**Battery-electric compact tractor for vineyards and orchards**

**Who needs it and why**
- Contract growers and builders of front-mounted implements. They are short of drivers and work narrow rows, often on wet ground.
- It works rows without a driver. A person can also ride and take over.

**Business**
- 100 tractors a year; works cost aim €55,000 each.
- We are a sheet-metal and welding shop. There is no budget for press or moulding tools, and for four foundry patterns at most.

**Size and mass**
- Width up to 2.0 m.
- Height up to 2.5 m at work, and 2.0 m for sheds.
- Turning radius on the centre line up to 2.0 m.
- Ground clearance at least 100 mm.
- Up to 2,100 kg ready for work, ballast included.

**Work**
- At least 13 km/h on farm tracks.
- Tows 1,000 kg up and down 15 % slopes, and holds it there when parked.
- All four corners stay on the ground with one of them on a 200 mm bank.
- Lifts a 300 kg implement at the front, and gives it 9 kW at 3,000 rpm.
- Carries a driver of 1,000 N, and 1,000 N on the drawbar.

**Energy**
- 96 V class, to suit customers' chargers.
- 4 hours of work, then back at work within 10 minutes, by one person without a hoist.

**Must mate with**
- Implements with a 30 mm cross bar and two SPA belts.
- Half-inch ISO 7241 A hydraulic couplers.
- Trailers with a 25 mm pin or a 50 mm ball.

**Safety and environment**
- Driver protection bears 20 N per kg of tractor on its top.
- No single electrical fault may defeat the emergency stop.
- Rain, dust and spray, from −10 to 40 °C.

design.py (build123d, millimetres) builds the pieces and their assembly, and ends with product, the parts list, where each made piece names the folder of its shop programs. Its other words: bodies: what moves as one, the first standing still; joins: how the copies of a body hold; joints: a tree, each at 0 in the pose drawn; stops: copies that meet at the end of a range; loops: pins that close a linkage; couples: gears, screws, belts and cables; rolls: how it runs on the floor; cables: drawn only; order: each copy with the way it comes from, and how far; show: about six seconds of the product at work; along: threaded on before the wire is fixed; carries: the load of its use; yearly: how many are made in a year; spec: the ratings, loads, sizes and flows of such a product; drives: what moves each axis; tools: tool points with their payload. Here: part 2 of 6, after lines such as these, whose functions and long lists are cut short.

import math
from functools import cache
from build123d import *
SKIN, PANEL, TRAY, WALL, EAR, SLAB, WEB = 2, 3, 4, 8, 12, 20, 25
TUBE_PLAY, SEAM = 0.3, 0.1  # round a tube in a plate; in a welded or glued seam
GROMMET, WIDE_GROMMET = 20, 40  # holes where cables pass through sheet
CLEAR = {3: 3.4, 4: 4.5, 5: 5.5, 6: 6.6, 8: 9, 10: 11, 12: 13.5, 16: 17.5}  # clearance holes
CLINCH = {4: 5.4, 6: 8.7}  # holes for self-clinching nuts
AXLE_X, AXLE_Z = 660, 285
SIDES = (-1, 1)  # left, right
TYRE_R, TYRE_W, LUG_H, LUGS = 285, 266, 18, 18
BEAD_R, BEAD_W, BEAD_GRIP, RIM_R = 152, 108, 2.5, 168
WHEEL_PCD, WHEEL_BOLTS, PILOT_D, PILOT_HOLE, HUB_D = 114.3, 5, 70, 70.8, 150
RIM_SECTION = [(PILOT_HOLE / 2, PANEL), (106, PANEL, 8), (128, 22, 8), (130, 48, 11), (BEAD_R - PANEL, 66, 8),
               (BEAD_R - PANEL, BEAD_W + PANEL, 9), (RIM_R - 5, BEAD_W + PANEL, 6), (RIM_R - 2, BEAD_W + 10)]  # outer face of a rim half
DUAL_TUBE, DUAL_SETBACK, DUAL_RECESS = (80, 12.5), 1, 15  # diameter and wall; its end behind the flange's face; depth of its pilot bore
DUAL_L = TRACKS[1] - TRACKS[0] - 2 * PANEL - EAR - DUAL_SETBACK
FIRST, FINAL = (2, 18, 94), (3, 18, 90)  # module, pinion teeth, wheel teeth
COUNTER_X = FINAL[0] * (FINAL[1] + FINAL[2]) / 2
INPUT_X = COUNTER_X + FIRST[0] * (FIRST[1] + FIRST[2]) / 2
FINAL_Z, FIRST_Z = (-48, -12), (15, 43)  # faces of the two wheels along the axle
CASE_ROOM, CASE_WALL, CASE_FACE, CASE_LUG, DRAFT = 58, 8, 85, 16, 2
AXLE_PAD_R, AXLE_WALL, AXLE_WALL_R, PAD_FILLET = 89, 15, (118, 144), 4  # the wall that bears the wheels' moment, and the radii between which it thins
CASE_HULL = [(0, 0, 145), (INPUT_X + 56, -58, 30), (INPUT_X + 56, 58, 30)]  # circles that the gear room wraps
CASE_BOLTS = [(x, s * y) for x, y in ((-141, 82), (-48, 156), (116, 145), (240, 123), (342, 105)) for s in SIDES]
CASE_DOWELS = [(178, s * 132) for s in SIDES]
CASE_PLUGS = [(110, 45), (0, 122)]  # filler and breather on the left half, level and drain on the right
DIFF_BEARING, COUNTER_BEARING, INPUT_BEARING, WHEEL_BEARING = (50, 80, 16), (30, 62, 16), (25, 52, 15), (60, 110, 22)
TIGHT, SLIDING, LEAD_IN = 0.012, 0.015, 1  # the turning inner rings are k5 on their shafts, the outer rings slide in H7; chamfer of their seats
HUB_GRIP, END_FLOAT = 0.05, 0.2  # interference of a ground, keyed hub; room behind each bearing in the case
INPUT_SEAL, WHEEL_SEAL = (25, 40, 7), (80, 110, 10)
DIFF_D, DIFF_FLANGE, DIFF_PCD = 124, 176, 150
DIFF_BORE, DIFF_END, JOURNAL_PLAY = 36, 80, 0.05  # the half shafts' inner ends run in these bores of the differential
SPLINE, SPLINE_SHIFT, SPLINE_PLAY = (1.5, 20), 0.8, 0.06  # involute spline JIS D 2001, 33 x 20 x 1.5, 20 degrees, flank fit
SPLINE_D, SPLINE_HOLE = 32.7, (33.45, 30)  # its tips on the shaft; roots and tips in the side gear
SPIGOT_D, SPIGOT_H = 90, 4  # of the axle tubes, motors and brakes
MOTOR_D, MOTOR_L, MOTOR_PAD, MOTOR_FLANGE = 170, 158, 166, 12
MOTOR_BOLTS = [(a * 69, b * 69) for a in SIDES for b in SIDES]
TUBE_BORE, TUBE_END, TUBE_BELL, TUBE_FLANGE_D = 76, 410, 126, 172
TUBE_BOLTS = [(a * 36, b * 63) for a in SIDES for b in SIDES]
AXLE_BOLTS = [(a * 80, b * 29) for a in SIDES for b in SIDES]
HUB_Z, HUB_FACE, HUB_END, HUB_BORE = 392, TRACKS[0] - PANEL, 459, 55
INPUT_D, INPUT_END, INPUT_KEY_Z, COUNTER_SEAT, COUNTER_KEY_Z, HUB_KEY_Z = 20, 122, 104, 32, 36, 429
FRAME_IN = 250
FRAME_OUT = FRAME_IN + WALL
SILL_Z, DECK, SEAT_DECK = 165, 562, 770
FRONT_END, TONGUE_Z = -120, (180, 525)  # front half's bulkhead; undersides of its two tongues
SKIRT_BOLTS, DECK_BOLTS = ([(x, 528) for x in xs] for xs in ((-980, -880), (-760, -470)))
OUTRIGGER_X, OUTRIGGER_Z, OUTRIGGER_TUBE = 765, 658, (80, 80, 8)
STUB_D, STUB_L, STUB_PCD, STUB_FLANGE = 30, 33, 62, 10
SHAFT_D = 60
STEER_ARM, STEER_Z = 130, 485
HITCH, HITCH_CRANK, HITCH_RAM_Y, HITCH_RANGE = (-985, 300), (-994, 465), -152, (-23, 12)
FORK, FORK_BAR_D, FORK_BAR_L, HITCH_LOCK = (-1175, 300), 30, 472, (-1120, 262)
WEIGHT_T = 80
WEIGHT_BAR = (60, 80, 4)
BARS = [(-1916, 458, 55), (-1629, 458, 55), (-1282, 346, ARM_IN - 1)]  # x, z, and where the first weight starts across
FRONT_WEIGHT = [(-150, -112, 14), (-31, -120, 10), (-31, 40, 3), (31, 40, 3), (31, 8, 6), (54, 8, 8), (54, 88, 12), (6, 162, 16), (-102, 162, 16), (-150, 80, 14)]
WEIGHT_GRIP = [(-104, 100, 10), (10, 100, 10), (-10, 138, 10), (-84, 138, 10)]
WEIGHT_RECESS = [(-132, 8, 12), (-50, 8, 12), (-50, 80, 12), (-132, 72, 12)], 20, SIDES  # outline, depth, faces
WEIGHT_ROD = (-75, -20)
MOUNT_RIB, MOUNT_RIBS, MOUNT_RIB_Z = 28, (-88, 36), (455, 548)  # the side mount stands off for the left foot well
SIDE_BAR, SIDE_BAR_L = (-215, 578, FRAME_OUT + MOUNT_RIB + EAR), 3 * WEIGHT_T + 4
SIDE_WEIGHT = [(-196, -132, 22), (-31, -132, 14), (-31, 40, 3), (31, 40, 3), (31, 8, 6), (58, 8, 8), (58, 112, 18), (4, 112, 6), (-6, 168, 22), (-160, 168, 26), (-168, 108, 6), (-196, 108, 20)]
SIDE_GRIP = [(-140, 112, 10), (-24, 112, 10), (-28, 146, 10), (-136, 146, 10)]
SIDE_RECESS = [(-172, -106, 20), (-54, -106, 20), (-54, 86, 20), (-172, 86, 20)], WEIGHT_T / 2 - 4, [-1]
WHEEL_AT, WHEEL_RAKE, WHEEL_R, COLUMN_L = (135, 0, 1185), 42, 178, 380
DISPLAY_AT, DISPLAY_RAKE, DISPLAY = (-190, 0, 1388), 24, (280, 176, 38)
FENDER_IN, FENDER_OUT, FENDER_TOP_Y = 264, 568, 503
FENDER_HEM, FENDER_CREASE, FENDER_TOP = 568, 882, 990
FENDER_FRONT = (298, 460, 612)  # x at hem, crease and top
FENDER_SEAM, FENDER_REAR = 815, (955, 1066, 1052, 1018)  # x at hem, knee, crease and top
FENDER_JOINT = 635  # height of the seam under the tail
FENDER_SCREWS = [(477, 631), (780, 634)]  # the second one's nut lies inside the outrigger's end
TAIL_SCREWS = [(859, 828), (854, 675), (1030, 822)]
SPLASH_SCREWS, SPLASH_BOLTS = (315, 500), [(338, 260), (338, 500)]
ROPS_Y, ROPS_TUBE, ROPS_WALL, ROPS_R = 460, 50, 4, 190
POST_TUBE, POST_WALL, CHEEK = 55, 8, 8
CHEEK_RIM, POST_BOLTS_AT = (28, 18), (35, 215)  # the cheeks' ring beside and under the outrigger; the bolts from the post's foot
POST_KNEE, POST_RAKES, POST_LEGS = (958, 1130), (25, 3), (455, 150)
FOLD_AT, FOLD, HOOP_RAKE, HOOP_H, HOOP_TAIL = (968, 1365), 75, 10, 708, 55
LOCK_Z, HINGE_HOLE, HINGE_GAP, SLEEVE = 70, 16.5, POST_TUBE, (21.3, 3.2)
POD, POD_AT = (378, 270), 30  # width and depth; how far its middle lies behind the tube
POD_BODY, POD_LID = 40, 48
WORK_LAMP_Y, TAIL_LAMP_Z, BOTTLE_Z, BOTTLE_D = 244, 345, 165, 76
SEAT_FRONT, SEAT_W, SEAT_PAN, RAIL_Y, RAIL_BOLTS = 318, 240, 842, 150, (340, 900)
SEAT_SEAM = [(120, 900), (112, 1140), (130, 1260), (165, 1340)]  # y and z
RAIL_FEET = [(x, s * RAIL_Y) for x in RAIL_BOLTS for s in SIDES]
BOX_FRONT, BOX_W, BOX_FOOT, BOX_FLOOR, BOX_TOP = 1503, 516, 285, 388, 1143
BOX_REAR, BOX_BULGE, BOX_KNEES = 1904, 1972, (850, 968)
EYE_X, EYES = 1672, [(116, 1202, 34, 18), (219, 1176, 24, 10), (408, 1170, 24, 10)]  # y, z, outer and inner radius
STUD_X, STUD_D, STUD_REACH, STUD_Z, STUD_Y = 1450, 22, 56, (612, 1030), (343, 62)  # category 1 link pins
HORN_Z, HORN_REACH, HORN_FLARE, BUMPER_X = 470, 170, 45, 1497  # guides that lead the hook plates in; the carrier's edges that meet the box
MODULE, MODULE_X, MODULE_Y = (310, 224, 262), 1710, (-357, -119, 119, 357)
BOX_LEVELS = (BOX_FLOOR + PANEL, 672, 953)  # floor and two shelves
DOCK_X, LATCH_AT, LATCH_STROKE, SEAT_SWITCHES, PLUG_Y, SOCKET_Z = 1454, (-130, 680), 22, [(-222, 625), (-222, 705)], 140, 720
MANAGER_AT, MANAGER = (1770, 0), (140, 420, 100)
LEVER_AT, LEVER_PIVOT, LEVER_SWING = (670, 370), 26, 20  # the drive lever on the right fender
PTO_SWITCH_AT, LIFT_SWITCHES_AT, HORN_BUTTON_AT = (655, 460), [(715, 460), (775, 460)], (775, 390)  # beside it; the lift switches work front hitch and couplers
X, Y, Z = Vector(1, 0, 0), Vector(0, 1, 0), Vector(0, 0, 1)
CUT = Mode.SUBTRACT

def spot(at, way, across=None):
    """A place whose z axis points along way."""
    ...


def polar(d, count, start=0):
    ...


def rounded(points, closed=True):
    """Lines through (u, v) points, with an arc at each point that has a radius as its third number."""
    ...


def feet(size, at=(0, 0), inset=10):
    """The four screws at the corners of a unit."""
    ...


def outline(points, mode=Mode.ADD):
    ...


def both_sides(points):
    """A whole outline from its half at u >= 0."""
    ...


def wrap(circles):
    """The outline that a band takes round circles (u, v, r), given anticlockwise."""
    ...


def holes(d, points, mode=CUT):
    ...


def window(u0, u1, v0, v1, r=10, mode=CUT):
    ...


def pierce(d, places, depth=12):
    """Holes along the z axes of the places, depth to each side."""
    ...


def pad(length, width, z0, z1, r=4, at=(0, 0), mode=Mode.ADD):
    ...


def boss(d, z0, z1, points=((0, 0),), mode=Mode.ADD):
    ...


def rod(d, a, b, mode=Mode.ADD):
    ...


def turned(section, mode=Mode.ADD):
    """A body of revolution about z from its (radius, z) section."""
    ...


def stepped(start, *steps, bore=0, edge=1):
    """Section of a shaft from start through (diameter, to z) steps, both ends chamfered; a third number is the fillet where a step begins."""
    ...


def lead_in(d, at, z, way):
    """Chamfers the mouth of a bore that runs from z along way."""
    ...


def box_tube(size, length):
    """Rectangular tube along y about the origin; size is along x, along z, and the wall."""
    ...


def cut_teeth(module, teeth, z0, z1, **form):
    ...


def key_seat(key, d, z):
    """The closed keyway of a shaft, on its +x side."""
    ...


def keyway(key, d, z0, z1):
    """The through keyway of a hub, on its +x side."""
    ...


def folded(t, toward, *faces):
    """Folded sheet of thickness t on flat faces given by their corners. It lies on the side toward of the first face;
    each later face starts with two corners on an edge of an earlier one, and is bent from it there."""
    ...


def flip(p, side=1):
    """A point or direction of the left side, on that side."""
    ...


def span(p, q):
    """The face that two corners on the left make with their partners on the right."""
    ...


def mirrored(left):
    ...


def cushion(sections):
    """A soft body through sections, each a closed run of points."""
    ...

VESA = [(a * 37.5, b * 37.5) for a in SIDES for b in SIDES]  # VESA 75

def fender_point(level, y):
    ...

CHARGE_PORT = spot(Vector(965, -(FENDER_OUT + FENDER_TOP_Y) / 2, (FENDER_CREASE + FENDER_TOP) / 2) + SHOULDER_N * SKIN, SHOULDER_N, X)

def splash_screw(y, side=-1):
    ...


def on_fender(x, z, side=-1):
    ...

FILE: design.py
def make_fender_left():
    out = lambda x, z: Vector(x, -FENDER_OUT, z)
    knee, peak, seam = fender_point(1, FENDER_OUT), fender_point(2, FENDER_TOP_Y), FENDER_SEAM - 1
    top = Vector(seam, -FENDER_TOP_Y, FENDER_TOP)
    side = [knee, out(409, FENDER_HEM), out(420, FENDER_HEM), out(440, 604), out(716, 604), out(790, 566), out(FENDER_REAR[0], 566), out(FENDER_REAR[0], FENDER_JOINT - 2),
            out(seam, FENDER_JOINT - 2), out(seam, FENDER_CREASE)]
    with BuildPart() as fender:
        folded(SKIN, -Y, side, [knee, side[-1], top, peak], [peak, top, Vector(seam, -FENDER_IN, FENDER_TOP), fender_point(2, FENDER_IN)],
               [knee, side[1], fender_point(0, FENDER_OUT - 16)])
        pierce(CLEAR[6], [on_fender(*p) for p in FENDER_SCREWS])
    return fender.part


def make_fender_right():
    with BuildPart() as fender:
        add(mirrored(make_fender_left()))
        pierce(22.3, [Pos(*p, FENDER_TOP) for p in (LEVER_AT, PTO_SWITCH_AT, *LIFT_SWITCHES_AT, HORN_BUTTON_AT)])
    return fender.part


def make_fender_front_left():
    crease = [fender_point(1, FENDER_IN), fender_point(1, FENDER_OUT - SEAM)]
    with BuildPart() as front:
        folded(SKIN, -X, [*crease, fender_point(0, FENDER_OUT - 16 - SEAM), fender_point(0, FENDER_IN)], [*crease, fender_point(2, FENDER_TOP_Y - SEAM), fender_point(2, FENDER_IN)])
        pierce(CLEAR[6], [splash_screw(y) for y in SPLASH_SCREWS])
    return front.part


def make_fender_front_right():
    return mirrored(make_fender_front_left())


def fender_tail_edge():
    hem, knee, crease, top = FENDER_REAR
    return [Vector(hem, -FENDER_OUT, FENDER_JOINT), Vector(knee, -FENDER_OUT, 783), Vector(crease, -FENDER_OUT, FENDER_CREASE), Vector(top, -FENDER_TOP_Y, FENDER_TOP)]


def fender_tail(hole):
    *rear, peak = fender_tail_edge()
    seam = FENDER_SEAM + 1
    side = [Vector(seam, -FENDER_OUT, FENDER_CREASE), Vector(seam, -FENDER_OUT, FENDER_JOINT), *rear]
    top = Vector(seam, -FENDER_TOP_Y, FENDER_TOP)
    with BuildPart() as tail:
        folded(SKIN, -Y, side, [side[0], rear[-1], peak, top], [top, peak, Vector(peak.X, -FENDER_IN, FENDER_TOP), Vector(seam, -FENDER_IN, FENDER_TOP)])
        pad(250, POST_TUBE + 8, FENDER_TOP - 5, FENDER_TOP + 5, 6, (seam, -ROPS_Y), CUT)  # the post passes here
        pierce(CLEAR[6], [on_fender(*p) for p in TAIL_SCREWS])
        pierce(hole, [CHARGE_PORT])
    return tail.part


def make_fender_tail_left():
    return fender_tail(40.4)  # takes the charge socket


def make_fender_tail_right():
    return mirrored(fender_tail(22.3))  # takes a stop button


def make_fender_back_left():
    edge = [p + Y * SEAM for p in fender_tail_edge()]
    inner = [Vector(p.X, -FENDER_IN, p.Z) for p in edge]
    with BuildPart() as back:
        folded(SKIN, X, *[[edge[a], inner[a], inner[b], edge[b]] for a, b in ((2, 1), (2, 3), (1, 0))])
    return back.part


def make_fender_back_right():
    return mirrored(make_fender_back_left())


def make_fender_stay():
    """Closes the outrigger's end and carries the fender."""
    with BuildPart() as stay:
        with BuildSketch(Plane.XZ):
            outline([(455, 612, 8), (880, 612, 20), (1050, 800, 12), (1046, 846, 12), (835, 850, 15), (700, 705, 30), (462, 655, 12)])
            outline([(850, 725, 10), (880, 700, 10), (975, 800, 10), (880, 800, 10)], CUT)
            holes(CLINCH[6], FENDER_SCREWS + TAIL_SCREWS)
            holes(20, [(OUTRIGGER_X, OUTRIGGER_Z + 4)])
        extrude(amount=TRAY / 2, both=True)
    return stay.part


def make_splash_wall_left():
    x, up = FENDER_FRONT[0], (fender_point(1, 0) - fender_point(0, 0)).normalized()
    lap = [fender_point(0, y) for y in (FENDER_IN + 16, FENDER_OUT - 24)]
    wall = [Vector(x, -y, z) for y, z in ((FRAME_OUT, FENDER_HEM), (FENDER_OUT - 24, FENDER_HEM), (FENDER_OUT - 28, 500), (340, 190), (FRAME_OUT, 190))]
    flange = [Vector(x + dx, -FRAME_OUT, z) for dx, z in ((0, 190), (0, 545), (66, 545), (66, 190))]
    with BuildPart() as splash:
        folded(PANEL, X, wall, [*lap, lap[1] + up * 60, lap[0] + up * 60], flange)
        pierce(CLINCH[6], [splash_screw(y) for y in SPLASH_SCREWS])
        pierce(CLEAR[8], [spot((bx, -FRAME_OUT, bz), Y) for bx, bz in SPLASH_BOLTS])
    return splash.part


def make_splash_wall_right():
    return mirrored(make_splash_wall_left())


def make_console_wall():
    """Closes the fender toward the seat."""
    with BuildPart() as wall:
        with BuildSketch(Plane.XZ):
            outline([(FENDER_FRONT[1] - 48, SEAT_DECK), (FENDER_REAR[3] + 20, SEAT_DECK), (FENDER_REAR[3] + 20, FENDER_CREASE, 20), (FENDER_REAR[3] - 6, FENDER_TOP - 2, 8),
                     (FENDER_FRONT[2] + 4, FENDER_TOP - 2, 8), (FENDER_FRONT[1] + 4, FENDER_CREASE - 2, 8)])
            window(860, 980, 790, 850, 20)
        extrude(amount=PANEL / 2, both=True)
    return wall.part


def make_fender_ledge():
    """Carries the fender's inner edge."""
    with BuildPart() as ledge:
        with BuildSketch():
            window(FENDER_FRONT[2] + 18, FENDER_REAR[3] - 20, -18, 18, 3, Mode.ADD)
        extrude(amount=-TRAY)
    return ledge.part


# ---------------------------------------------------------------- wheels

@cache
def make_tyre():
    """Bar-tread tyre 23 x 10.5-12 about z; its lugs meet in chevrons."""
    half, crown = TYRE_W / 2, TYRE_R - LUG_H
    wall = [(BEAD_R - BEAD_GRIP, BEAD_W - 20), (BEAD_R - BEAD_GRIP, BEAD_W - 8), (BEAD_R + 8, BEAD_W), (RIM_R + 2, BEAD_W), (200, half - 4, 40), (crown - 22, half - 4)]
    inside = [(crown - 22, half - 24), (212, half - 14, 30)]
    tread = [(222, half - 10), (230, half), (TYRE_R - 30, half), (TYRE_R - 15, half - 8), (TYRE_R - 6, half - 28), (TYRE_R, 44)]
    other = lambda run: [(p[0], -p[1], *p[2:]) for p in run[::-1]]
    with BuildPart() as band:
        turned([*tread, *other(tread), (crown - 18, 16 - half), (crown - 6, 34 - half), (crown - 6, half - 34), (crown - 18, half - 16)])
    lugs = []
    for s in SIDES:
        with BuildPart() as lug:
            with BuildSketch(Plane.YZ.offset(190)):
                outline([(-66, -s * 10), (-42, -s * 16), (14, s * 52, 200), (52, s * (half + 6)), (26, s * (half + 6)), (-8, s * 62, 200)])
            extrude(amount=110)
            add(band.part, mode=Mode.INTERSECT)
        lugs += [lug.part.rotate(Axis.Z, 360 / LUGS * (k + (s > 0) / 2), transform=True) for k in range(LUGS)]
    shoulder = [(crown - 8, half - 12), (crown, half - 36)]
    with BuildPart() as tyre:
        turned([*inside, *wall, *shoulder, *other([*inside, *wall, *shoulder]), (crown - 11, 40 - half), (crown - 11, half - 40)])
        add(lugs, clean=False)
    return tyre.part


WELL = [Vector(r, 0, z) for r, z, _ in RIM_SECTION[3:5]]
VALVE_SEAT, VALVE_HOLE = spot((WELL[0] + WELL[1]) / 2, (WELL[1] - WELL[0]).cross(Y)), 11.5  # for a TR 412 valve


def make_tyre_valve():
    return revolved([(0, -8), (8, -8), (8, -PANEL), (5.9, -PANEL), (5.9, 0), (7, 1), (4, 14), (4, 18), (4.8, 18), (4.8, 28, 2), (0, 28)])


@cache
def make_inner_rim_half():
    """Two halves, back to back, make a 12 x 8.5 rim; they are welded airtight in the open vee between them."""
    with BuildPart() as rim:
        face = rounded(RIM_SECTION, closed=False)
        back = face.offset_2d(PANEL, side=Side.RIGHT, closed=False)
        back = back if back.bounding_box().min.Y < PANEL / 2 else face.offset_2d(PANEL, side=Side.LEFT, closed=False)
        ends = [Edge.make_line(face @ k, min(back @ 0, back @ 1, key=lambda p: (p - face @ k).length)) for k in (0, 1)]
        revolve(Plane.XZ * Face(Wire([*face.edges(), *back.edges(), *ends])), Axis.Z)
        boss(CLEAR[12], -1, 5, polar(WHEEL_PCD, WHEEL_BOLTS), CUT)
    return rim.part


def make_rim_half():
    with BuildPart() as rim:
        add(make_inner_rim_half())
        pierce(VALVE_HOLE, [VALVE_SEAT], 4)
    return rim.part


def make_dual_flange():
    with BuildPart() as flange:
        with BuildSketch():
            Circle(HUB_D / 2)
            holes(DUAL_TUBE[0] + TUBE_PLAY, [(0, 0)])
            holes(CLEAR[12], polar(WHEEL_PCD, WHEEL_BOLTS))
        extrude(amount=SLAB)
    return flange.part


DUAL_R, DUAL_BORE = DUAL_TUBE[0] / 2, DUAL_TUBE[0] - 2 * DUAL_TUBE[1]
DUAL_SECTION = [(PILOT_HOLE / 2, 1), (PILOT_HOLE / 2 + 1, 0), (DUAL_R - 2, 0), (DUAL_R, 2), (DUAL_R, DUAL_L), (DUAL_BORE / 2, DUAL_L), (DUAL_BORE / 2, DUAL_RECESS), (PILOT_HOLE / 2, DUAL_RECESS)]


def make_dual_tube():
    """It passes through its flange, is welded on both sides of it, and centres on the hub."""
    with BuildPart() as tube:
        turned(DUAL_SECTION)
    return tube.part


def make_dual_star():
    """The outer wheel's flange; a socket passes between its lobes to the inner wheel's bolts."""
    with BuildPart() as star:
        with BuildSketch():
            Circle(HUB_D / 2)
            with PolarLocations(WHEEL_PCD / 2 + 20, WHEEL_BOLTS, 180 / WHEEL_BOLTS):
                SlotOverall(68, 28, mode=CUT)
            holes(50.4, [(0, 0)])
            holes(12, polar(WHEEL_PCD, WHEEL_BOLTS))
        extrude(amount=EAR)
    return star.part


DUAL_PILOT = stepped(-EAR, (50, 0), (PILOT_D, 16), (44, 24), (22, 34), edge=1.5)


def make_dual_pilot():
    with BuildPart() as pilot:
        turned(DUAL_PILOT)
    return pilot.part


# ---------------------------------------------------------------- ballast

def weight_casting(shape, grip, recess):
    """A suitcase weight about its bar, drafted from its middle, with a hand hold, recesses and broken edges."""
    hollow, depth, faces = recess
    with BuildPart() as cast:
        with BuildSketch():
            outline(shape)
            outline(grip, CUT)
        extrude(amount=WEIGHT_T / 2, taper=1.2)
        chamfer(cast.faces().sort_by(Axis.Z)[-1].edges(), 4)
        mirror(about=Plane.XY)
        for s in faces:
            with BuildPart(mode=CUT) as dent:
                with BuildSketch(Plane.XY.offset(s * WEIGHT_T / 2)):
                    outline(hollow)
                extrude(amount=-s * depth, taper=8)
                fillet(dent.faces().sort_by(Axis.Z)[0 if s > 0 else -1].edges(), 4)
    return cast.part


def weight(*form):
    with BuildPart() as drilled:
        add(weight_casting(*form))
        boss(14, -WEIGHT_T, WEIGHT_T, [WEIGHT_ROD], CUT)  # for the retaining rod
    return drilled.part


@cache
def make_front_weight():
    return weight(FRONT_WEIGHT, WEIGHT_GRIP, WEIGHT_RECESS)


@cache
def make_side_weight():
    return weight(SIDE_WEIGHT, SIDE_GRIP, SIDE_RECESS)


def bar_length(bar):
    return 2 * (bar[2] + 3 * WEIGHT_T + 4)


def make_weight_bar():
    with BuildPart() as bar:
        box_tube(WEIGHT_BAR, bar_length(BARS[0]))
    return bar.part


def make_wide_weight_bar():
    with BuildPart() as bar:
        box_tube(WEIGHT_BAR, bar_length(BARS[2]))
    return bar.part


def make_side_weight_bar():
    with BuildPart() as bar:
        box_tube(WEIGHT_BAR, SIDE_BAR_L)
    return bar.part


def make_bar_cap():
    with BuildPart() as cap:
        with BuildSketch(Plane.XZ):
            outline(both_sides([(26, -61, 8), (49, -30, 8), (49, 30, 8), (26, 61, 8)]))
            holes(8, [(0, -24)])
        extrude(amount=WALL / 2, both=True)
    return cap.part


def make_stand():
    """Ends the wide bar, and parks the carrier when it is taken off."""
    with BuildPart() as stand:
        with BuildSketch(Plane.XZ):
            outline([(-205, -196, 6), (-10, -216, 10), (62, -84, 20), (62, 30, 25), (30, 61, 20), (-30, 61, 20)])
            holes(8, [(0, -24)])
            holes(34, [WEIGHT_ROD])
        extrude(amount=WALL / 2, both=True)
    return stand.part


def bar_holes(bars):
    for x, z, _ in bars:
        with Locations((x, z)):
            RectangleRounded(WEIGHT_BAR[0] + TUBE_PLAY, WEIGHT_BAR[1] + TUBE_PLAY, 2 * WEIGHT_BAR[2], mode=CUT)


def rod_at(bar):
    return bar[0] + WEIGHT_ROD[0], bar[1] + WEIGHT_ROD[1]


def make_spine():
    (x0, z0, _), (x1, _, _), (x2, z2, _) = BARS
    with BuildPart() as spine:
        with BuildSketch(Plane.XZ):
            outline([(x0 - 105, z0 - 58, 15), (x1 - 40, z0 - 66, 200), (x2 - 60, z2 - 62, 60), (x2 + 55, z2 - 62, 20), (x2 + 55, z2 + 70, 30), (x1 + 60, z0 + 60, 200), (x0 - 105, z0 + 58, 25)])
            bar_holes(BARS)
            holes(CLEAR[12], [rod_at(b) for b in BARS])
            with Locations(((x0 + x1) / 2 - 30, z0)):
                SlotOverall(130, 56, mode=CUT)
        extrude(amount=WALL / 2, both=True)
    return spine.part


def make_hitch_tongue():
    """The carrier's arm: its bar lies in the hitch fork and its tail bears under the rockshaft."""
    x, z, _ = BARS[2]
    under = HITCH[1] - SHAFT_D / 2
    with BuildPart() as tongue:
        with BuildSketch(Plane.XZ):
            outline([(x - 105, z - 55, 15), (x + 40, under - 52, 60), (HITCH[0] + 30, under - 48, 15), (HITCH[0] + 30, under, 10), (HITCH[0] - 45, under, 10), (x + 65, z + 62, 30), (x - 105, z + 62, 25)])
            bar_holes(BARS[2:])
            holes(CLEAR[12], [rod_at(BARS[2])])
            holes(FORK_BAR_D + 0.4, [FORK])
            holes(CLEAR[16], [HITCH_LOCK])
        extrude(amount=EAR / 2, both=True)
    return tongue.part


def make_fork_bar():
    with BuildPart() as bar:
        boss(FORK_BAR_D, -FORK_BAR_L / 2, FORK_BAR_L / 2)
    return bar.part


def make_side_mount():
    x, z, _ = SIDE_BAR
    with BuildPart() as mount:
        with BuildSketch(Plane.XZ):
            outline([(x - 104, MOUNT_RIB_Z[0] - 10, 10), (x + 52, MOUNT_RIB_Z[0] - 10, 10), (x + 52, z + 56, 20), (x - 104, z + 56, 30)])
            holes(12, [rod_at(SIDE_BAR)])
        extrude(amount=EAR / 2, both=True)
    return mount.part


def make_mount_rib():
    with BuildPart() as rib:
        with BuildSketch(Plane.YZ):
            outline([(0, MOUNT_RIB_Z[0]), (-MOUNT_RIB, MOUNT_RIB_Z[0]), (-MOUNT_RIB, MOUNT_RIB_Z[1]), (0, MOUNT_RIB_Z[1])])
        extrude(amount=WALL / 2, both=True)
    return rib.part


# ---------------------------------------------------------------- roll bar and what it carries

def leaning(rake):
    return Vector(math.sin(math.radians(rake)), 0, math.cos(math.radians(rake)))


HOOP = Pos(FOLD_AT[0], 0, FOLD_AT[1]) * Rot(0, HOOP_RAKE, 0)
KNEE = Vector(POST_KNEE[0], 0, POST_KNEE[1])
POST_FOOT, POST_TOP = KNEE - leaning(POST_RAKES[0]) * POST_LEGS[0], KNEE + leaning(POST_RAKES[1]) * POST_LEGS[1]
POST_BOLTS = [POST_FOOT + leaning(POST_RAKES[0]) * d for d in POST_BOLTS_AT]
POD_FLOOR = HOOP_H + ROPS_TUBE / 2 + TRAY
POD_SCREWS = [(a * 80, b * 110) for a in SIDES for b in SIDES]
LID_SCREWS = [(a * 50, b * 150) for a in SIDES for b in SIDES]
POD_GLAND = (40, 80)
TAIL_LAMP_SCREWS, WORK_LAMP_SCREWS, HOLDER_SCREWS = [(0, s * 60) for s in SIDES], [(s * 30, 0) for s in SIDES], [(0, v) for v in (50, 110, 170)]
TAIL_LAMP, HOLDER = (spot((ROPS_TUBE / 2, s * ROPS_Y, z), X, Y) for s, z in ((1, TAIL_LAMP_Z), (-1, BOTTLE_Z)))  # on the backs of the legs
LEG_SCREWS = [seat * Pos(*p) for seat, points in ((TAIL_LAMP, TAIL_LAMP_SCREWS), (HOLDER, HOLDER_SCREWS)) for p in points]
BRACKET_SIDE = -60
TOOL_BOX_AT, TOOL_BOX_BOLTS = (-ROPS_TUBE / 2 - TRAY, -ROPS_Y - ROPS_TUBE / 2 - BRACKET_SIDE, 103), [(-60, 0), (-290, 0)]
BRACKET_SCREWS = [spot((s * 13, -ROPS_Y - ROPS_TUBE / 2 - TRAY, z), -Y) for s in SIDES for z in (124, 152)]  # in the left leg's outer face
HOOP_TIES = [Pos(0, s * (ROPS_Y - ROPS_R), HOOP_H - ROPS_R) * Rot(-s * 17, 0, 0) * spot((0, 0, ROPS_R), Y, X) for s in SIDES]


def square_tube(path, start, side=ROPS_TUBE, wall=ROPS_WALL):
    with BuildSketch(start) as section:
        RectangleRounded(side, side, 2 * wall)
        RectangleRounded(side - 2 * wall, side - 2 * wall, wall, mode=CUT)
    sweep(section.sketch, path)


def make_post():
    path = Plane.XZ * rounded([(POST_FOOT.X, POST_FOOT.Z), (*POST_KNEE, ROPS_R), (POST_TOP.X, POST_TOP.Z)], closed=False)
    with BuildPart() as post:
        square_tube(path, Plane(POST_FOOT, Y, leaning(POST_RAKES[0])), POST_TUBE, POST_WALL)
        pierce(SLEEVE[0] + 2 * SEAM, [spot(p, Y) for p in POST_BOLTS], POST_TUBE)
    return post.part


def make_post_sleeve():
    """Keeps the bolt from crushing the tube."""
    with BuildPart() as sleeve:
        boss(SLEEVE[0], -POST_TUBE / 2, POST_TUBE / 2)
        boss(SLEEVE[0] - 2 * SLEEVE[1], -POST_TUBE / 2, POST_TUBE / 2, mode=CUT)
    return sleeve.part


def outrigger_hole(mode=CUT):
    with Locations((OUTRIGGER_X, OUTRIGGER_Z)):
        RectangleRounded(OUTRIGGER_TUBE[0] + TUBE_PLAY, OUTRIGGER_TUBE[1] + TUBE_PLAY, 2 * OUTRIGGER_TUBE[2], mode=mode)


def make_post_cheek():
    """Rings the outrigger and is welded to it all round, so that the post's moment goes into the tube as torsion."""
    half, drop = (size / 2 + rim for size, rim in zip(OUTRIGGER_TUBE, CHEEK_RIM))
    x, z, reach = OUTRIGGER_X, OUTRIGGER_Z, POST_BOLTS[1] + leaning(POST_RAKES[0]) * 26
    tip = [reach + leaning(POST_RAKES[0] + 90) * s * POST_TUBE / 2 for s in SIDES]
    with BuildPart() as cheek_plate:
        with BuildSketch(Plane.XZ):
            outline([(x - half, z - drop, 25), (x + half, z - drop, 25), (x + half, z + drop, 150), *[(p.X, p.Z, 15) for p in tip[::-1]], (x - half, z + drop, 60)])
            outrigger_hole()
            holes(CLEAR[12], [(p.X, p.Z) for p in POST_BOLTS])
        extrude(amount=CHEEK / 2, both=True)
    return cheek_plate.part


def make_hinge_plate():
    """About the fold axis, upright with the hoop. Its foot lies on the post and is welded to it on three sides."""
    with BuildPart() as plate:
        with BuildSketch(Plane.XZ):
            outline([(-18, -165, 8), (58, -160, 8), (84, 6, 25), (30, 98, 12), (-38, 98, 8), (-38, -40, 40)])
            holes(HINGE_HOLE, [(0, 0), (0, LOCK_Z)])
        extrude(amount=WALL / 2, both=True)
    return plate.part


def make_fold_stop():
    """The hoop lies against its face when upright, and the hoop's tail meets its lower edge when folded."""
    with BuildPart() as stop:
        with BuildSketch(Plane.YZ):
            with Locations((0, ROPS_TUBE / 2 * math.tan(math.radians(FOLD / 2)))):
                Rectangle(HINGE_GAP, 72, align=(Align.CENTER, Align.MIN))
        extrude(amount=-WALL)
    return stop.part


def make_hoop():
    path = Plane.YZ * rounded(both_sides([(ROPS_Y, -HOOP_TAIL), (ROPS_Y, HOOP_H, ROPS_R)]), closed=False)
    with BuildPart() as hoop:
        square_tube(path, Plane((0, ROPS_Y, -HOOP_TAIL), X, Z))
        pierce(HINGE_HOLE, [spot((0, s * ROPS_Y, z), Y) for s in SIDES for z in (0, LOCK_Z)], ROPS_TUBE)
        pierce(4, LEG_SCREWS, 6)
        pierce(6, BRACKET_SCREWS, 10)
    return hoop.part


def make_pod_bracket():
    front, top = POD_AT - 104, POD_FLOOR - TRAY
    with BuildPart() as bracket:
        folded(TRAY, Z, span((front, -134, top), (POD_AT + 104, -134, top)), span((front, -134, top), (front + 22, -120, top - 58)))
        boss(CLEAR[5], top - 1, top + 6, [(POD_AT + x, y) for x, y in POD_SCREWS], CUT)
        boss(GROMMET, top - 1, top + 6, [(POD_AT + POD_GLAND[0], POD_GLAND[1])], CUT)
    return bracket.part


def pod_plan(z, inset):
    w, d = POD[0] / 2 - inset, POD[1] / 2 - inset
    cut = 46 - 0.59 * inset
    with BuildSketch(Plane.XY.offset(z)) as plan:
        outline(both_sides([(d - cut, -w, 12), (d, cut - w, 12), (d, w - cut, 12), (d - cut, w, 12)]))
    return plan.sketch


POD_CAMERAS = [spot((s * (POD[1] / 2 - 12), 0, POD_BODY / 2 + 2), X * s, Y) for s in SIDES]
RECEIVER_SCREWS = [(s * 52, 0) for s in SIDES]
RECEIVER_AT = (0, -110, 54)  # beside the beacon and close under the lid, with a free sky
RECEIVER_POSTS = [(RECEIVER_AT[0] + x, RECEIVER_AT[1] + y) for x, y in RECEIVER_SCREWS]


def make_pod_body():
    with BuildPart() as pod:
        loft([pod_plan(0, 20), pod_plan(POD_BODY, 8)], ruled=True)
        loft([pod_plan(4, 22), pod_plan(POD_BODY, 11)], ruled=True, mode=CUT)
        for seat in POD_CAMERAS:
            with Locations(seat * Pos(0, 0, -3)):
                Box(44, 30, 12)
            with Locations(seat * Pos(0, 0, -15)):
                Box(36, 26, 30, mode=CUT)
        pierce(16.3, POD_CAMERAS, 6)
        boss(13, 2, 16, POD_SCREWS)
        boss(13, 2, RECEIVER_AT[2], RECEIVER_POSTS)
        boss(6, 0, 16, POD_SCREWS, CUT)  # seats of threaded inserts
        boss(3.2, RECEIVER_AT[2] - 12, RECEIVER_AT[2], RECEIVER_POSTS, CUT)
        boss(14, 2, POD_BODY, LID_SCREWS)
        boss(CLEAR[4], 0, POD_BODY, LID_SCREWS, CUT)
        boss(9, 0, POD_BODY - 6, LID_SCREWS, CUT)
        boss(GROMMET, 0, 5, [POD_GLAND], CUT)
    return pod.part


def make_pod_lid():
    with BuildPart() as lid:
        loft([pod_plan(0, 0), pod_plan(POD_LID - 16, 0), pod_plan(POD_LID, 18)], ruled=True)
        loft([pod_plan(0, 11), pod_plan(8, 3), pod_plan(POD_LID - 17, 3), pod_plan(POD_LID - 3, 19)], ruled=True, mode=CUT)
        boss(10, 0, POD_LID - 1, LID_SCREWS)
        boss(3.2, 0, 14, LID_SCREWS, CUT)
        boss(16.3, POD_LID - 4, POD_LID, mode=CUT)
    return lid.part


def make_lamp_tab():
    with BuildPart() as tab:
        with BuildSketch(Plane.YZ):
            outline(both_sides([(24, 0), (24, -44, 8), (44, -58, 6), (44, -84, 6)]))
            holes(CLEAR[6], [(y, -71) for y, _ in WORK_LAMP_SCREWS])
        extrude(amount=TRAY)
    return tab.part

def make_box_bracket():
    """Under, behind and beside the tool box, in the box's coordinates; its side runs on over the leg."""
    y = BRACKET_SIDE
    back = [(0, y + 8, 0), (0, 52, 0), (0, -18, 150), (0, y + 8, 150)]
    side = [(x, y, z) for x, z in ((-8, 0), (-345, 0), (-345, 30), (0, 84), (54, 64), (54, 8), (-8, 8))]
    with BuildPart() as bracket:
        folded(TRAY, -Z, [(-8, y, 0), (0, y + 8, 0), (0, 52, 0), (-345, 52, 0), (-345, y, 0)], back, side)
        boss(CLEAR[6], -6, 1, TOOL_BOX_BOLTS, CUT)
        pierce(CLEAR[6], [Pos(-Vector(TOOL_BOX_AT)) * place for place in BRACKET_SCREWS], 5)
    return bracket.part


def make_tool_box():
    with BuildPart() as box:
        pad(336, 104, 0, 166, 12, (-178, 0))
        pad(344, 112, 166, 192, 15, (-178, 0))
        chamfer(box.faces().sort_by(Axis.Z)[-1].edges(), 6)
        pad(330, 98, 14, 184, 9, (-178, 0), CUT)
        pad(8, 50, 128, 182, 3, (-348, 0))  # catch
        boss(6, 0, 15, TOOL_BOX_BOLTS, CUT)
    return box.part


# ---------------------------------------------------------------- battery box

COVER_SCREWS = [(BOX_REAR - 26, 505), (BOX_REAR - 26, 790), (BOX_REAR + 10, 921), (BOX_BULGE - 26, 1070)]
SIDE_STUDS = [(1594, 1020), (1702, 1124), (1859, 1020)]  # screws in the sides, to which the battery's leads are tied
REFLECTOR, REFLECTORS = (95, 60, 3), [(1634, 1086), (1816, 1086)]
MODULE_FEET = [(s * 120, 0) for s in SIDES]
MODULE_SCREWS = [(MODULE_X + x, y) for y in MODULE_Y for x, _ in MODULE_FEET]
BATTERY_SOCKET = spot((BOX_FRONT - PANEL, PLUG_Y, SOCKET_Z), -X, -Y)
SOCKET_SCREWS = [(s * 62, 0) for s in SIDES]


def box_profile(inset):
    return [(BOX_REAR - inset, BOX_FLOOR + PANEL + 1), (BOX_REAR - inset, BOX_KNEES[0]), (BOX_BULGE - inset, BOX_KNEES[1]), (BOX_BULGE - inset, BOX_TOP - 1)]


def make_box_side():
    with BuildPart() as side:
        with BuildSketch(Plane.XZ):
            outline([(BOX_FRONT - PANEL, BOX_FOOT, 6), (BOX_REAR, BOX_FOOT, 6), (BOX_REAR, BOX_KNEES[0], 20), (BOX_BULGE, BOX_KNEES[1], 20), (BOX_BULGE, BOX_TOP + PANEL, 6), (BOX_FRONT - PANEL, BOX_TOP + PANEL, 7)])
            holes(CLEAR[6], COVER_SCREWS)
            holes(CLINCH[6], SIDE_STUDS)
        extrude(amount=PANEL / 2, both=True)
    return side.part


def make_box_front():
    at = lambda x, z: Vector(x, -BOX_W, z)
    low = at(BOX_FRONT, BOX_FLOOR + PANEL)
    with BuildPart() as front:
        folded(PANEL, -X, span(low, at(BOX_FRONT, BOX_TOP + PANEL)), span(low, at(BOX_REAR - 4, low.Z)))
        pierce(50, [BATTERY_SOCKET * Pos(0, 0)])
        pierce(CLINCH[6], [BATTERY_SOCKET * Pos(*p) for p in SOCKET_SCREWS])
        boss(CLEAR[8], BOX_FLOOR - 1, BOX_FLOOR + 5, MODULE_SCREWS, CUT)
    return front.part


def make_box_lid():
    with BuildPart() as lid:
        with BuildSketch(Plane.XY.offset(BOX_TOP)):
            outline([(BOX_FRONT, -BOX_W), (BOX_BULGE, -BOX_W), (BOX_BULGE, BOX_W), (BOX_FRONT, BOX_W)])
            for y, _, r, _ in EYES:
                with Locations((EYE_X, y), (EYE_X, -y)):
                    Rectangle(WALL + 0.4, 2 * r + 0.4, mode=CUT)
        extrude(amount=SKIN)
    return lid.part


def make_lifting_bar():
    """Spans the box under its lid; its eyes stand up through the lid."""
    with BuildPart() as bar:
        with BuildSketch(Plane.YZ):
            outline(both_sides([(BOX_W, BOX_TOP - 70), (BOX_W, BOX_TOP)]))
            for y, z, r, hole in EYES:
                for s in SIDES:
                    outline([(s * y - r, BOX_TOP), (s * y + r, BOX_TOP), (s * y + r, z + r, r), (s * y - r, z + r, r)])
                    with Locations((s * y, z - 4)):
                        SlotOverall(2 * hole + 8, 2 * hole, rotation=90, mode=CUT)
        extrude(amount=WALL / 2, both=True)
    return bar.part


def make_box_cover():
    """Keeps rain off the sealed modules; air and water leave under its lower edge."""
    w = BOX_W - 0.2 - SKIN
    edge = [Vector(x, -w, z) for x, z in box_profile(2 * SKIN)]
    tabs = [[Vector(x - dx, -w, z) for dx, z in ((0, low), (0, high), (38, high), (38, low))] for x, low, high in ((edge[0].X, 420, 815), (edge[3].X, 1003, 1135))]
    slant = edge[2] - edge[1]
    root = [edge[1] + slant * k for k in (0.25, 0.75)]
    tabs.append([*root, *[p + slant.normalized().cross(Y) * 38 for p in root[::-1]]])
    with BuildPart() as cover:
        folded(SKIN, X, span(edge[1], edge[0]), span(edge[1], edge[2]), span(edge[2], edge[3]), *[[flip(p, s) for p in tab] for s in SIDES for tab in tabs])
        pierce(CLINCH[6], [spot((x, s * w, z), Y) for s in SIDES for x, z in COVER_SCREWS], 4)
    return cover.part


def make_box_shelf():
    with BuildPart() as shelf:
        with BuildSketch():
            outline([(BOX_FRONT, -BOX_W), (MODULE_X + 140, -BOX_W), (MODULE_X + 140, BOX_W), (BOX_FRONT, BOX_W)])
            window(BOX_FRONT - 20, BOX_FRONT + 50, PLUG_Y - 60, PLUG_Y + 60)
            holes(CLEAR[8], MODULE_SCREWS)
            holes(CLINCH[6], feet(MANAGER, MANAGER_AT))
            for y in MODULE_Y:  # the modules bridge these
                window(MODULE_X - 100, MODULE_X + 105, y - 70, y + 70, 25)
        extrude(amount=-PANEL)
    return shelf.part


def storey(back):
    """An upright from the box's front wall to x = back, between two levels."""
    height = BOX_LEVELS[1] - BOX_LEVELS[0] - PANEL
    outline([(BOX_FRONT, 8), (BOX_FRONT + 8, 0), (back, 0), (back, height), (BOX_FRONT, height)])


def make_box_rib():
    """Backs a lug inside the front wall."""
    with BuildPart() as rib:
        with BuildSketch(Plane.XZ):
            storey(BOX_FRONT + 44)
        extrude(amount=TRAY / 2, both=True)
    return rib.part


def make_box_divider():
    with BuildPart() as divider:
        with BuildSketch(Plane.XZ):
            storey(MODULE_X + 140)
            window(BOX_FRONT + 70, MODULE_X + 80, 55, 225, 30)
        extrude(amount=PANEL / 2, both=True)
    return divider.part


def make_latch_keeper():
    with BuildPart() as keeper:
        with BuildSketch():
            RectangleRounded(70, 70, 10)
            SlotOverall(32, 23, mode=CUT)
        extrude(amount=SLAB)
    return keeper.part


def make_battery_lug():
    """About its stud."""
    reach = BOX_FRONT - PANEL - STUD_X
    with BuildPart() as lug:
        with BuildSketch(Plane.XZ):
            outline([(reach, -130), (reach, 36), (-34, 36, 33), (-34, -24, 30)])
            holes(STUD_D + 0.3, [(0, 0)])
        extrude(amount=EAR / 2, both=True)
    return lug.part


def make_guide_horn():
    """Takes up the sideways error of the tractor as it backs in."""
    with BuildPart() as horn:
        with BuildSketch():
            outline([(0, 0), (-60, 0, 60), (-HORN_REACH, HORN_FLARE, 6), (-HORN_REACH, HORN_FLARE + 18, 6), (0, HORN_FLARE + 45)])
        extrude(amount=EAR / 2, both=True)
    return horn.part


def make_reflector():
    with BuildPart() as reflector:
        pad(*REFLECTOR[:2], 0, REFLECTOR[2])
    return reflector.part


def make_battery_stud():
    with BuildPart() as stud:
        boss(STUD_D, 0, STUD_REACH)
    return stud.part


# ---------------------------------------------------------------- seat, steering wheel, display

def make_seat_cushion():
    def across(x, w, top, bolster):
        low = SEAT_PAN - 14
        half = [(0.45 * w, top), (0.8 * w, top + bolster), (w, (top + low + bolster) / 2), (0.85 * w, low), (0.4 * w, low)]
        return [(x, 0, top), *[(x, y, z) for y, z in half], *[(x, -y, z) for y, z in half[::-1]]]

    x, w = SEAT_FRONT, SEAT_W
    with BuildPart() as seat:
        cushion([across(x, w - 40, 896, 0), across(x + 20, w - 18, 918, 2), across(x + 70, w - 6, 926, 6), across(x + 200, w - 2, 918, 20), across(x + 330, w - 4, 912, 30), across(x + 440, w - 8, 908, 32)])
        split(bisect_by=Plane.XY.offset(SEAT_PAN))
    return seat.part


def make_seat_back():
    """High back, with a seam between its middle and each side bolster."""
    def upright(z, w, front, deep, bolster):
        half = [(front - 2, 0.45 * w), (front - bolster, 0.82 * w), (front + deep * 0.3 - bolster * 0.6, w), (front + deep * 0.85, 0.8 * w), (front + deep, 0.35 * w)]
        return [(front, 0, z), *[(x, y, z) for x, y in half], *[(x, -y, z) for x, y in half[::-1]]]

    w = SEAT_W
    with BuildPart() as back:
        cushion([upright(SEAT_PAN, w - 30, 780, 96, 6), upright(960, w - 8, 792, 110, 22), upright(1100, w + 8, 800, 118, 60), upright(1225, w + 4, 816, 110, 52),
                 upright(1325, w - 28, 834, 96, 28), upright(1392, w - 76, 850, 76, 10), upright(1420, w - 128, 868, 46, 2)])
        padding = Pos(X * 3) * back.part
        with BuildPart(mode=CUT):
            with BuildSketch(Plane.YZ.offset(740)):
                for s in SIDES:
                    outline([(s * y, z) for y, z in SEAT_SEAM] + [(s * (y + 4), z) for y, z in SEAT_SEAM[::-1]])
            extrude(amount=140)
            add(padding, mode=CUT)
    return back.part


def make_seat_frame():
    """Pan on slide rails, and the two armrests on their posts."""
    with BuildPart() as frame:
        pad(500, 2 * RAIL_Y + 60, SEAT_DECK + 32, SEAT_PAN, 30, (SEAT_FRONT + 300, 0))
        pad(60, 2 * SEAT_W + 4, SEAT_PAN - 16, SEAT_PAN, 4, (840, 0))
        for s in SIDES:
            pad(RAIL_BOLTS[1] - RAIL_BOLTS[0] + 30, 36, SEAT_DECK, SEAT_DECK + 5, 5, (sum(RAIL_BOLTS) / 2, s * RAIL_Y))
            pad(RAIL_BOLTS[1] - RAIL_BOLTS[0] - 40, 36, SEAT_DECK, SEAT_DECK + 33, 3, (sum(RAIL_BOLTS) / 2, s * RAIL_Y))
            with BuildSketch(Plane.YZ.offset(812)):
                outline([(s * y, z) for y, z in ((SEAT_W - 6, SEAT_PAN - 8), (SEAT_W + 6, SEAT_PAN - 8), (SEAT_W + 8, 996), (296, 1030), (296, 1152), (268, 1152), (262, 1036), (SEAT_W - 3, 1000))])
            extrude(amount=56)
            pad(250, 66, 1150, 1214, 26, (792, s * 292))
        fillet(frame.edges().group_by(Axis.Z)[-1], 14)
        boss(CLEAR[8], SEAT_DECK, SEAT_DECK + 6, RAIL_FEET, CUT)
    return frame.part


def make_seat_lever():
    with BuildPart() as lever:
        pad(40, 150, SEAT_DECK + 36, SEAT_DECK + 56, 16, (SEAT_FRONT - 8, -50))
        pad(50, 30, SEAT_DECK + 40, SEAT_DECK + 52, 2, (SEAT_FRONT + 25, -50))
    return lever.part


def make_belt_buckle():
    with BuildPart() as buckle:
        pad(26, 24, 1040, 1092, 6, (799, -282))
    return buckle.part


def make_steering_wheel():
    with BuildPart() as wheel:
        turned([(9, -30), (26, -30), (44, 4, 6), (40, 14, 4), (20, 14), (20, -6), (9, -6)])
        turned([(WHEEL_R - 28, 25, 10), (WHEEL_R, 25, 13), (WHEEL_R, 55, 13), (WHEEL_R - 28, 55, 10)])
        for (x0, y0), (x1, y1) in zip(polar(56, 3, -90), polar(2 * WHEEL_R - 28, 3, -90)):
            rod(16, (x0, y0, -3), (x1, y1, 41))
        with Locations((9, 0, -18.5)):
            Box(2, 9, 23)  # the flat in its bore
    return wheel.part


def make_display():
    """10 inch terminal with a sun visor, screen toward +z, VESA 75 behind."""
    w, h, deep = DISPLAY
    with BuildPart() as display:
        pad(w, h, 0, deep, 12)
        chamfer(display.faces().sort_by(Axis.Z)[0].edges(), 8)
        pad(w - 34, h - 34, deep - 2, deep, 3, mode=CUT)
        pad(w + 6, 12, -26, deep + 22, 5, (0, h / 2 + 2))
        boss(4, 0, 9, VESA, CUT)
    return display.part


# ---------------------------------------------------------------- transaxle, about the axle along z

def gear_room():
    with BuildPart() as room:
        with BuildSketch():
            wrap(CASE_HULL)
        extrude(amount=CASE_ROOM, taper=DRAFT)
        fillet(room.faces().sort_by(Axis.Z)[-1].edges(), 4)
    return room.part


def case_casting(stock=0):
    """Half of the gear case as cast; stock is left on its joint and its pads."""
    with BuildPart() as case:
        with BuildSketch():
            wrap([(x, y, r + CASE_WALL) for x, y, r in CASE_HULL])
        extrude(amount=CASE_ROOM + CASE_WALL, taper=DRAFT)
        fillet(case.faces().sort_by(Axis.Z)[-1].edges(), 5)
        with BuildSketch():
            for x, y in CASE_BOLTS + CASE_DOWELS:
                SlotCenterPoint(Vector(x, y) + Vector(min(max(x, 0), INPUT_X) - x, -y).normalized() * 14, (x, y), 30)
        extrude(amount=CASE_LUG + 2, taper=DRAFT)
        with BuildSketch(Plane.XY.offset(CASE_ROOM + 2)):
            with Locations((INPUT_X, 0)):
                RectangleRounded(MOTOR_PAD + 2, MOTOR_PAD + 2, 15)
        extrude(amount=CASE_FACE - CASE_ROOM - 2 + stock, taper=DRAFT)
        thick, top = CASE_ROOM + AXLE_WALL, CASE_FACE + stock
        turned([(0, CASE_ROOM + CASE_WALL), (AXLE_WALL_R[1], CASE_ROOM + CASE_WALL), (AXLE_WALL_R[0], thick), (AXLE_PAD_R, thick, PAD_FILLET),
                (AXLE_PAD_R - (top - thick) * math.tan(math.radians(DRAFT)), top), (0, top)])
        with BuildSketch(Plane.XY.offset(CASE_ROOM + 2)):
            with Locations((COUNTER_X, 0)):
                Circle(44)
        extrude(amount=CASE_FACE - CASE_ROOM - 5, taper=DRAFT)
        with BuildSketch(Plane.XY.offset(CASE_ROOM + 2)):
            with Locations(*CASE_PLUGS):
                Circle(17)
        extrude(amount=PLUG_FACE + PLUG_RING - CASE_ROOM - 2, taper=DRAFT)
        add(gear_room(), mode=CUT)
        if stock:
            extrude(case.faces().sort_by(Axis.Z)[0], stock)
    return case.part


CASE_SEATS = [(0, DIFF_BEARING, DIFF_BEARING[1] - 8), (COUNTER_X, COUNTER_BEARING, None), (INPUT_X, INPUT_BEARING, INPUT_SEAL[1])]  # x, bearing, bore beyond it
CASE_TAPS = [(10, TUBE_BOLTS), (8, [(INPUT_X + x, y) for x, y in MOTOR_BOLTS])]
CASE_TAP_DEPTH, PLUG_FACE, PLUG_RING = 19, CASE_FACE - 11, 1.5
CASE_END, GATE_FLAT = CASE_HULL[1][0] + CASE_HULL[1][2] + CASE_WALL, (0.8, 12)  # depth and height of the flat where the ingate is milled off
PAD_FLAT = (81, 8)  # half width and depth of the flats that the vises hold


@cache
def make_axle_case():
    """Both halves of both gear cases are this piece; its joint and pads take flange sealant."""
    with BuildPart() as case:
        add(case_casting())
        pad(20, 200, 0, GATE_FLAT[1], at=(CASE_END - GATE_FLAT[0] + 10, 0), mode=CUT)
        for s in SIDES:
            pad(3 * CASE_END, 20, CASE_FACE - PAD_FLAT[1], CASE_FACE, at=(0, s * (PAD_FLAT[0] + 10)), mode=CUT)
        for x, (_, outer, width), beyond in CASE_SEATS:
            boss(outer + SLIDING, CASE_ROOM - 1, CASE_ROOM + width + END_FLOAT, [(x, 0)], CUT)
            lead_in(outer, (x, 0), CASE_ROOM, 1)
            boss(beyond or outer - 10, CASE_ROOM, CASE_FACE if beyond else CASE_ROOM + width + 1, [(x, 0)], CUT)
        boss(SPIGOT_D, CASE_FACE - SPIGOT_H - 0.5, CASE_FACE, [(0, 0), (INPUT_X, 0)], CUT)
        lead_in(INPUT_SEAL[1], (INPUT_X, 0), CASE_FACE - SPIGOT_H - 0.5, -1)
        for d, points in CASE_TAPS:
            boss(d, CASE_FACE - CASE_TAP_DEPTH, CASE_FACE, points, CUT)
        boss(CLEAR[8], 0, CASE_LUG + 1, CASE_BOLTS, CUT)
        boss(16, CASE_LUG, CASE_LUG + 2, CASE_BOLTS, CUT)
        boss(8, 0, CASE_LUG + 2, CASE_DOWELS, CUT)
        boss(16, CASE_ROOM - 1, CASE_FACE, CASE_PLUGS, CUT)  # M16 x 1.5
        boss(24, PLUG_FACE, CASE_FACE, CASE_PLUGS, CUT)
    return case.part


def tip_d(module, teeth):
    return module * (teeth + 2)


SEAT = CASE_ROOM  # the bearings' inner faces
FINAL_WHEEL = stepped(FINAL_Z[0], (tip_d(FINAL[0], FINAL[2]), FINAL_Z[1]), bore=DIFF_D)
FIRST_WHEEL = stepped(FIRST_Z[0], (tip_d(FIRST[0], FIRST[2]), FIRST_Z[1]), (50, SEAT - 2), (38, SEAT), bore=COUNTER_SEAT, edge=0.6)  # the keyway runs out through its last step
FINAL_PINION_Z, FIRST_PINION_Z = (FINAL_Z[0] - 2, FINAL_Z[1] + 2), (FIRST_Z[0] - 2, FIRST_Z[1] + 2)
COUNTERSHAFT = stepped(-SEAT - 15.5, (COUNTER_BEARING[0] + TIGHT, -SEAT), (38, FINAL_PINION_Z[0]), (tip_d(*FINAL[:2]), FINAL_PINION_Z[1]), (44, FIRST_Z[0]), (COUNTER_SEAT + HUB_GRIP, SEAT - 0.5), (COUNTER_BEARING[0] + TIGHT, SEAT + 15.5))
INPUT_SHAFT = stepped(-INPUT_END, (INPUT_D, -CASE_FACE - 0.8), (INPUT_BEARING[0] + TIGHT, -SEAT), (30, FIRST_PINION_Z[0]), (tip_d(*FIRST[:2]), FIRST_PINION_Z[1]), (30, SEAT), (INPUT_BEARING[0] + TIGHT, CASE_FACE + 0.8), (INPUT_D, INPUT_END))
SPLINE_Z, BEARING_Z = (20, 47), HUB_Z - WHEEL_BEARING[2]
SPLINE_NECK, JOURNAL_D, HUB_FILLET = (28.5, 61), DIFF_BORE - JOURNAL_PLAY, 2
SHANK = (42, 58)  # the half shaft tapers as its bending moment does
HALF_SHAFT = stepped(SPLINE_Z[0], (SPLINE_D, SPLINE_Z[1]), SPLINE_NECK, (JOURNAL_D, CASE_FACE), (SHANK[1], BEARING_Z - 8), (68, BEARING_Z),
                     (WHEEL_BEARING[0] + TIGHT, HUB_Z - 0.5), (HUB_BORE + HUB_GRIP, HUB_END - 1, HUB_FILLET))
HALF_SHAFT[HALF_SHAFT.index((SHANK[1] / 2, CASE_FACE))] = (SHANK[0] / 2, CASE_FACE)
HUB_BACK = HUB_FACE - 14
HUB = [(HUB_BORE / 2, HUB_Z + HUB_FILLET), (HUB_BORE / 2 + HUB_FILLET + 0.5, HUB_Z), (35.5, HUB_Z), (WHEEL_SEAL[0] / 2, HUB_Z + 3), (WHEEL_SEAL[0] / 2, HUB_BACK), (HUB_D / 2, HUB_BACK), (HUB_D / 2, HUB_FACE),
       (PILOT_D / 2, HUB_FACE), (PILOT_D / 2, HUB_END - 1), (PILOT_D / 2 - 1, HUB_END), (HUB_BORE / 2 + 0.5, HUB_END), (HUB_BORE / 2, HUB_END - 0.5)]
WHEEL_SEAT = (WHEEL_BEARING[1] + SLIDING) / 2
CLIP_T, CLIP_GROOVE, CLIP_SLOT = 4, 114, 4.15  # DIN 472, 110 x 4
CLIP_BACK, CLIP_LUG, CLIP_HOLE, CLIP_GAP = 9, 10.4, 3.5, 14  # its width opposite the gap, its lugs with their plier holes, and the gap as fitted
AXLE_TUBE = [(TUBE_BORE / 2, CASE_FACE - SPIGOT_H), (SPIGOT_D / 2 - 1, CASE_FACE - SPIGOT_H), (SPIGOT_D / 2 - 0.03, CASE_FACE - SPIGOT_H + 1), (SPIGOT_D / 2 - 0.03, BEARING_Z - 40),
             (TUBE_BELL / 2, BEARING_Z - 15), (TUBE_BELL / 2, TUBE_END - 1), (TUBE_BELL / 2 - 1, TUBE_END), (WHEEL_SEAT + 0.6, TUBE_END), (WHEEL_SEAT, TUBE_END - 1.5),
             (WHEEL_SEAT, HUB_Z + CLIP_SLOT), (CLIP_GROOVE / 2, HUB_Z + CLIP_SLOT), (CLIP_GROOVE / 2, HUB_Z), (WHEEL_SEAT, HUB_Z), (WHEEL_SEAT, BEARING_Z),
             (WHEEL_SEAT - 5, BEARING_Z), (WHEEL_SEAT - 5, BEARING_Z - 2), (TUBE_BORE / 2, BEARING_Z - 2)]
SHAFT_TAP = (16, 36)
WEB_HOLE, FINAL_HOLES, FIRST_HOLES = 25, polar(210, 12), polar(120, 10)  # they lighten the wheels and let the oil through


@cache
def make_final_wheel():
    with BuildPart() as wheel:
        turned(FINAL_WHEEL)
        cut_teeth(FINAL[0], FINAL[2], *FINAL_Z)
        boss(10, *FINAL_Z, polar(DIFF_PCD, 6), CUT)
        boss(WEB_HOLE, *FINAL_Z, FINAL_HOLES, CUT)
    return wheel.part


@cache
def make_first_wheel():
    with BuildPart() as wheel:
        turned(FIRST_WHEEL)
        cut_teeth(FIRST[0], FIRST[2], *FIRST_Z)
        keyway("counter", COUNTER_SEAT, FIRST_Z[0], SEAT)
        boss(WEB_HOLE, *FIRST_Z, FIRST_HOLES, CUT)
    return wheel.part


@cache
def make_countershaft():
    with BuildPart() as shaft:
        turned(COUNTERSHAFT)
        cut_teeth(*FINAL[:2], *FINAL_PINION_Z)
        key_seat("counter", COUNTER_SEAT, COUNTER_KEY_Z)
    return shaft.part


@cache
def make_input_shaft():
    with BuildPart() as shaft:
        turned(INPUT_SHAFT)
        cut_teeth(*FIRST[:2], *FIRST_PINION_Z)
        for s in SIDES:
            key_seat("input", INPUT_D, s * INPUT_KEY_Z)
    return shaft.part


@cache
def make_half_shaft():
    with BuildPart() as shaft:
        turned(HALF_SHAFT)
        cut_teeth(*SPLINE, *SPLINE_Z, backlash=SPLINE_PLAY, shift=SPLINE_SHIFT, tip=SPLINE_D / 2)
        key_seat("hub", HUB_BORE, HUB_KEY_Z)
        boss(SHAFT_TAP[0], HUB_END - 1 - SHAFT_TAP[1], HUB_END, mode=CUT)
    return shaft.part


def make_hub():
    with BuildPart() as hub:
        turned(HUB)
        keyway("hub", HUB_BORE, HUB_Z, HUB_END)
        boss(12, HUB_BACK, HUB_FACE, polar(WHEEL_PCD, WHEEL_BOLTS), CUT)
    return hub.part


def washer(d, hole, t):
    with BuildPart() as disc:
        with BuildSketch():
            Circle(d / 2)
            holes(hole, [(0, 0)])
        extrude(amount=t)
    return disc.part


def make_hub_washer():
    return washer(68, CLEAR[16], WALL)


def make_axle_tube():
    with BuildPart() as tube:
        turned(AXLE_TUBE)
    return tube.part


def tube_flange(stock=0):
    """Its joint face is milled after welding, square to the tube."""
    with BuildPart() as flange:
        with BuildSketch(Plane.XY.offset(-stock)):
            Circle(TUBE_FLANGE_D / 2)
            holes(SPIGOT_D + 0.3, [(0, 0)])
            holes(CLEAR[10], TUBE_BOLTS)
        extrude(amount=EAR + stock)
    return flange.part


def make_tube_flange():
    return tube_flange()


def make_axle_mount():
    with BuildPart() as mount:
        with BuildSketch():
            RectangleRounded(200, 116, 20)
            holes(SPIGOT_D + 0.3, [(0, 0)])
            holes(12, AXLE_BOLTS)
            holes(20, TUBE_BOLTS)  # the driver reaches the case's screws past these
        extrude(amount=EAR)
    return mount.part


def make_axle_shim():
    """Takes up the play between mount and frame; it slides up round the tube."""
    with BuildPart() as shim:
        with BuildSketch():
            RectangleRounded(200, 146, 30)
            with Locations((0, 100)):
                SlotCenterToCenter(200, SPIGOT_D + 16, rotation=90, mode=CUT)
            holes(CLEAR[12], AXLE_BOLTS)
        extrude(amount=SKIN)
    return shim.part


# ---------------------------------------------------------------- front frame and hitch

def pivot_holes(at, mode=CUT):
    holes(STUB_D + 0.2, [at], mode)
    holes(8, [(at[0] + u, at[1] + v) for u, v in polar(STUB_PCD, 3, 90)], mode)


def axle_notch(x, mode=CUT):
    with Locations((x, AXLE_Z - 100)):
        SlotCenterToCenter(200, SPIGOT_D + 16, rotation=90, mode=mode)
    holes(CLEAR[12], [(x + u, AXLE_Z + v) for u, v in AXLE_BOLTS], mode)


FRAME_TOP, REAR_TOP = DECK - 12, SEAT_DECK - 12


def make_front_side():
    with BuildPart() as side:
        with BuildSketch(Plane.XZ):
            outline([(-1070, 250, 40), (-960, SILL_Z, 60), (FRONT_END, SILL_Z), (FRONT_END, FRAME_TOP), (-1015, FRAME_TOP, 30), (-1070, 490, 30)])
            axle_notch(-AXLE_X)
            pivot_holes(HITCH)
            holes(8, SKIRT_BOLTS + DECK_BOLTS)
            window(-520, -370, 225, 400, 40)  # for a spanner on brake and motor
            window(-900, -800, 235, 330, 30)
            window(-315, -165, 225, 380, 40)
        extrude(amount=WALL / 2, both=True)
    return side.part


def make_front_bulkhead():
    with BuildPart() as wall:
        with BuildSketch(Plane.YZ):
            outline(both_sides([(FRAME_IN, SILL_Z), (FRAME_IN, FRAME_TOP)]))
            window(60, 180, STEER_Z - 33, STEER_Z + 33, 12)
            window(-150, 150, 240, 400, 40)
        extrude(amount=-WALL)
    return wall.part


COUPLER_AT = [(206, 425), (206, 495)]


def make_nose_wall():
    with BuildPart() as wall:
        with BuildSketch(Plane.YZ):
            outline(both_sides([(FRAME_IN, 350), (FRAME_IN, FRAME_TOP)]))
            window(HITCH_RAM_Y - 46, HITCH_RAM_Y + 100, 412, 522, 20)
            window(-30, 120, 440, 522, 20)
            holes(22.3, COUPLER_AT)
        extrude(amount=WALL)
    return wall.part
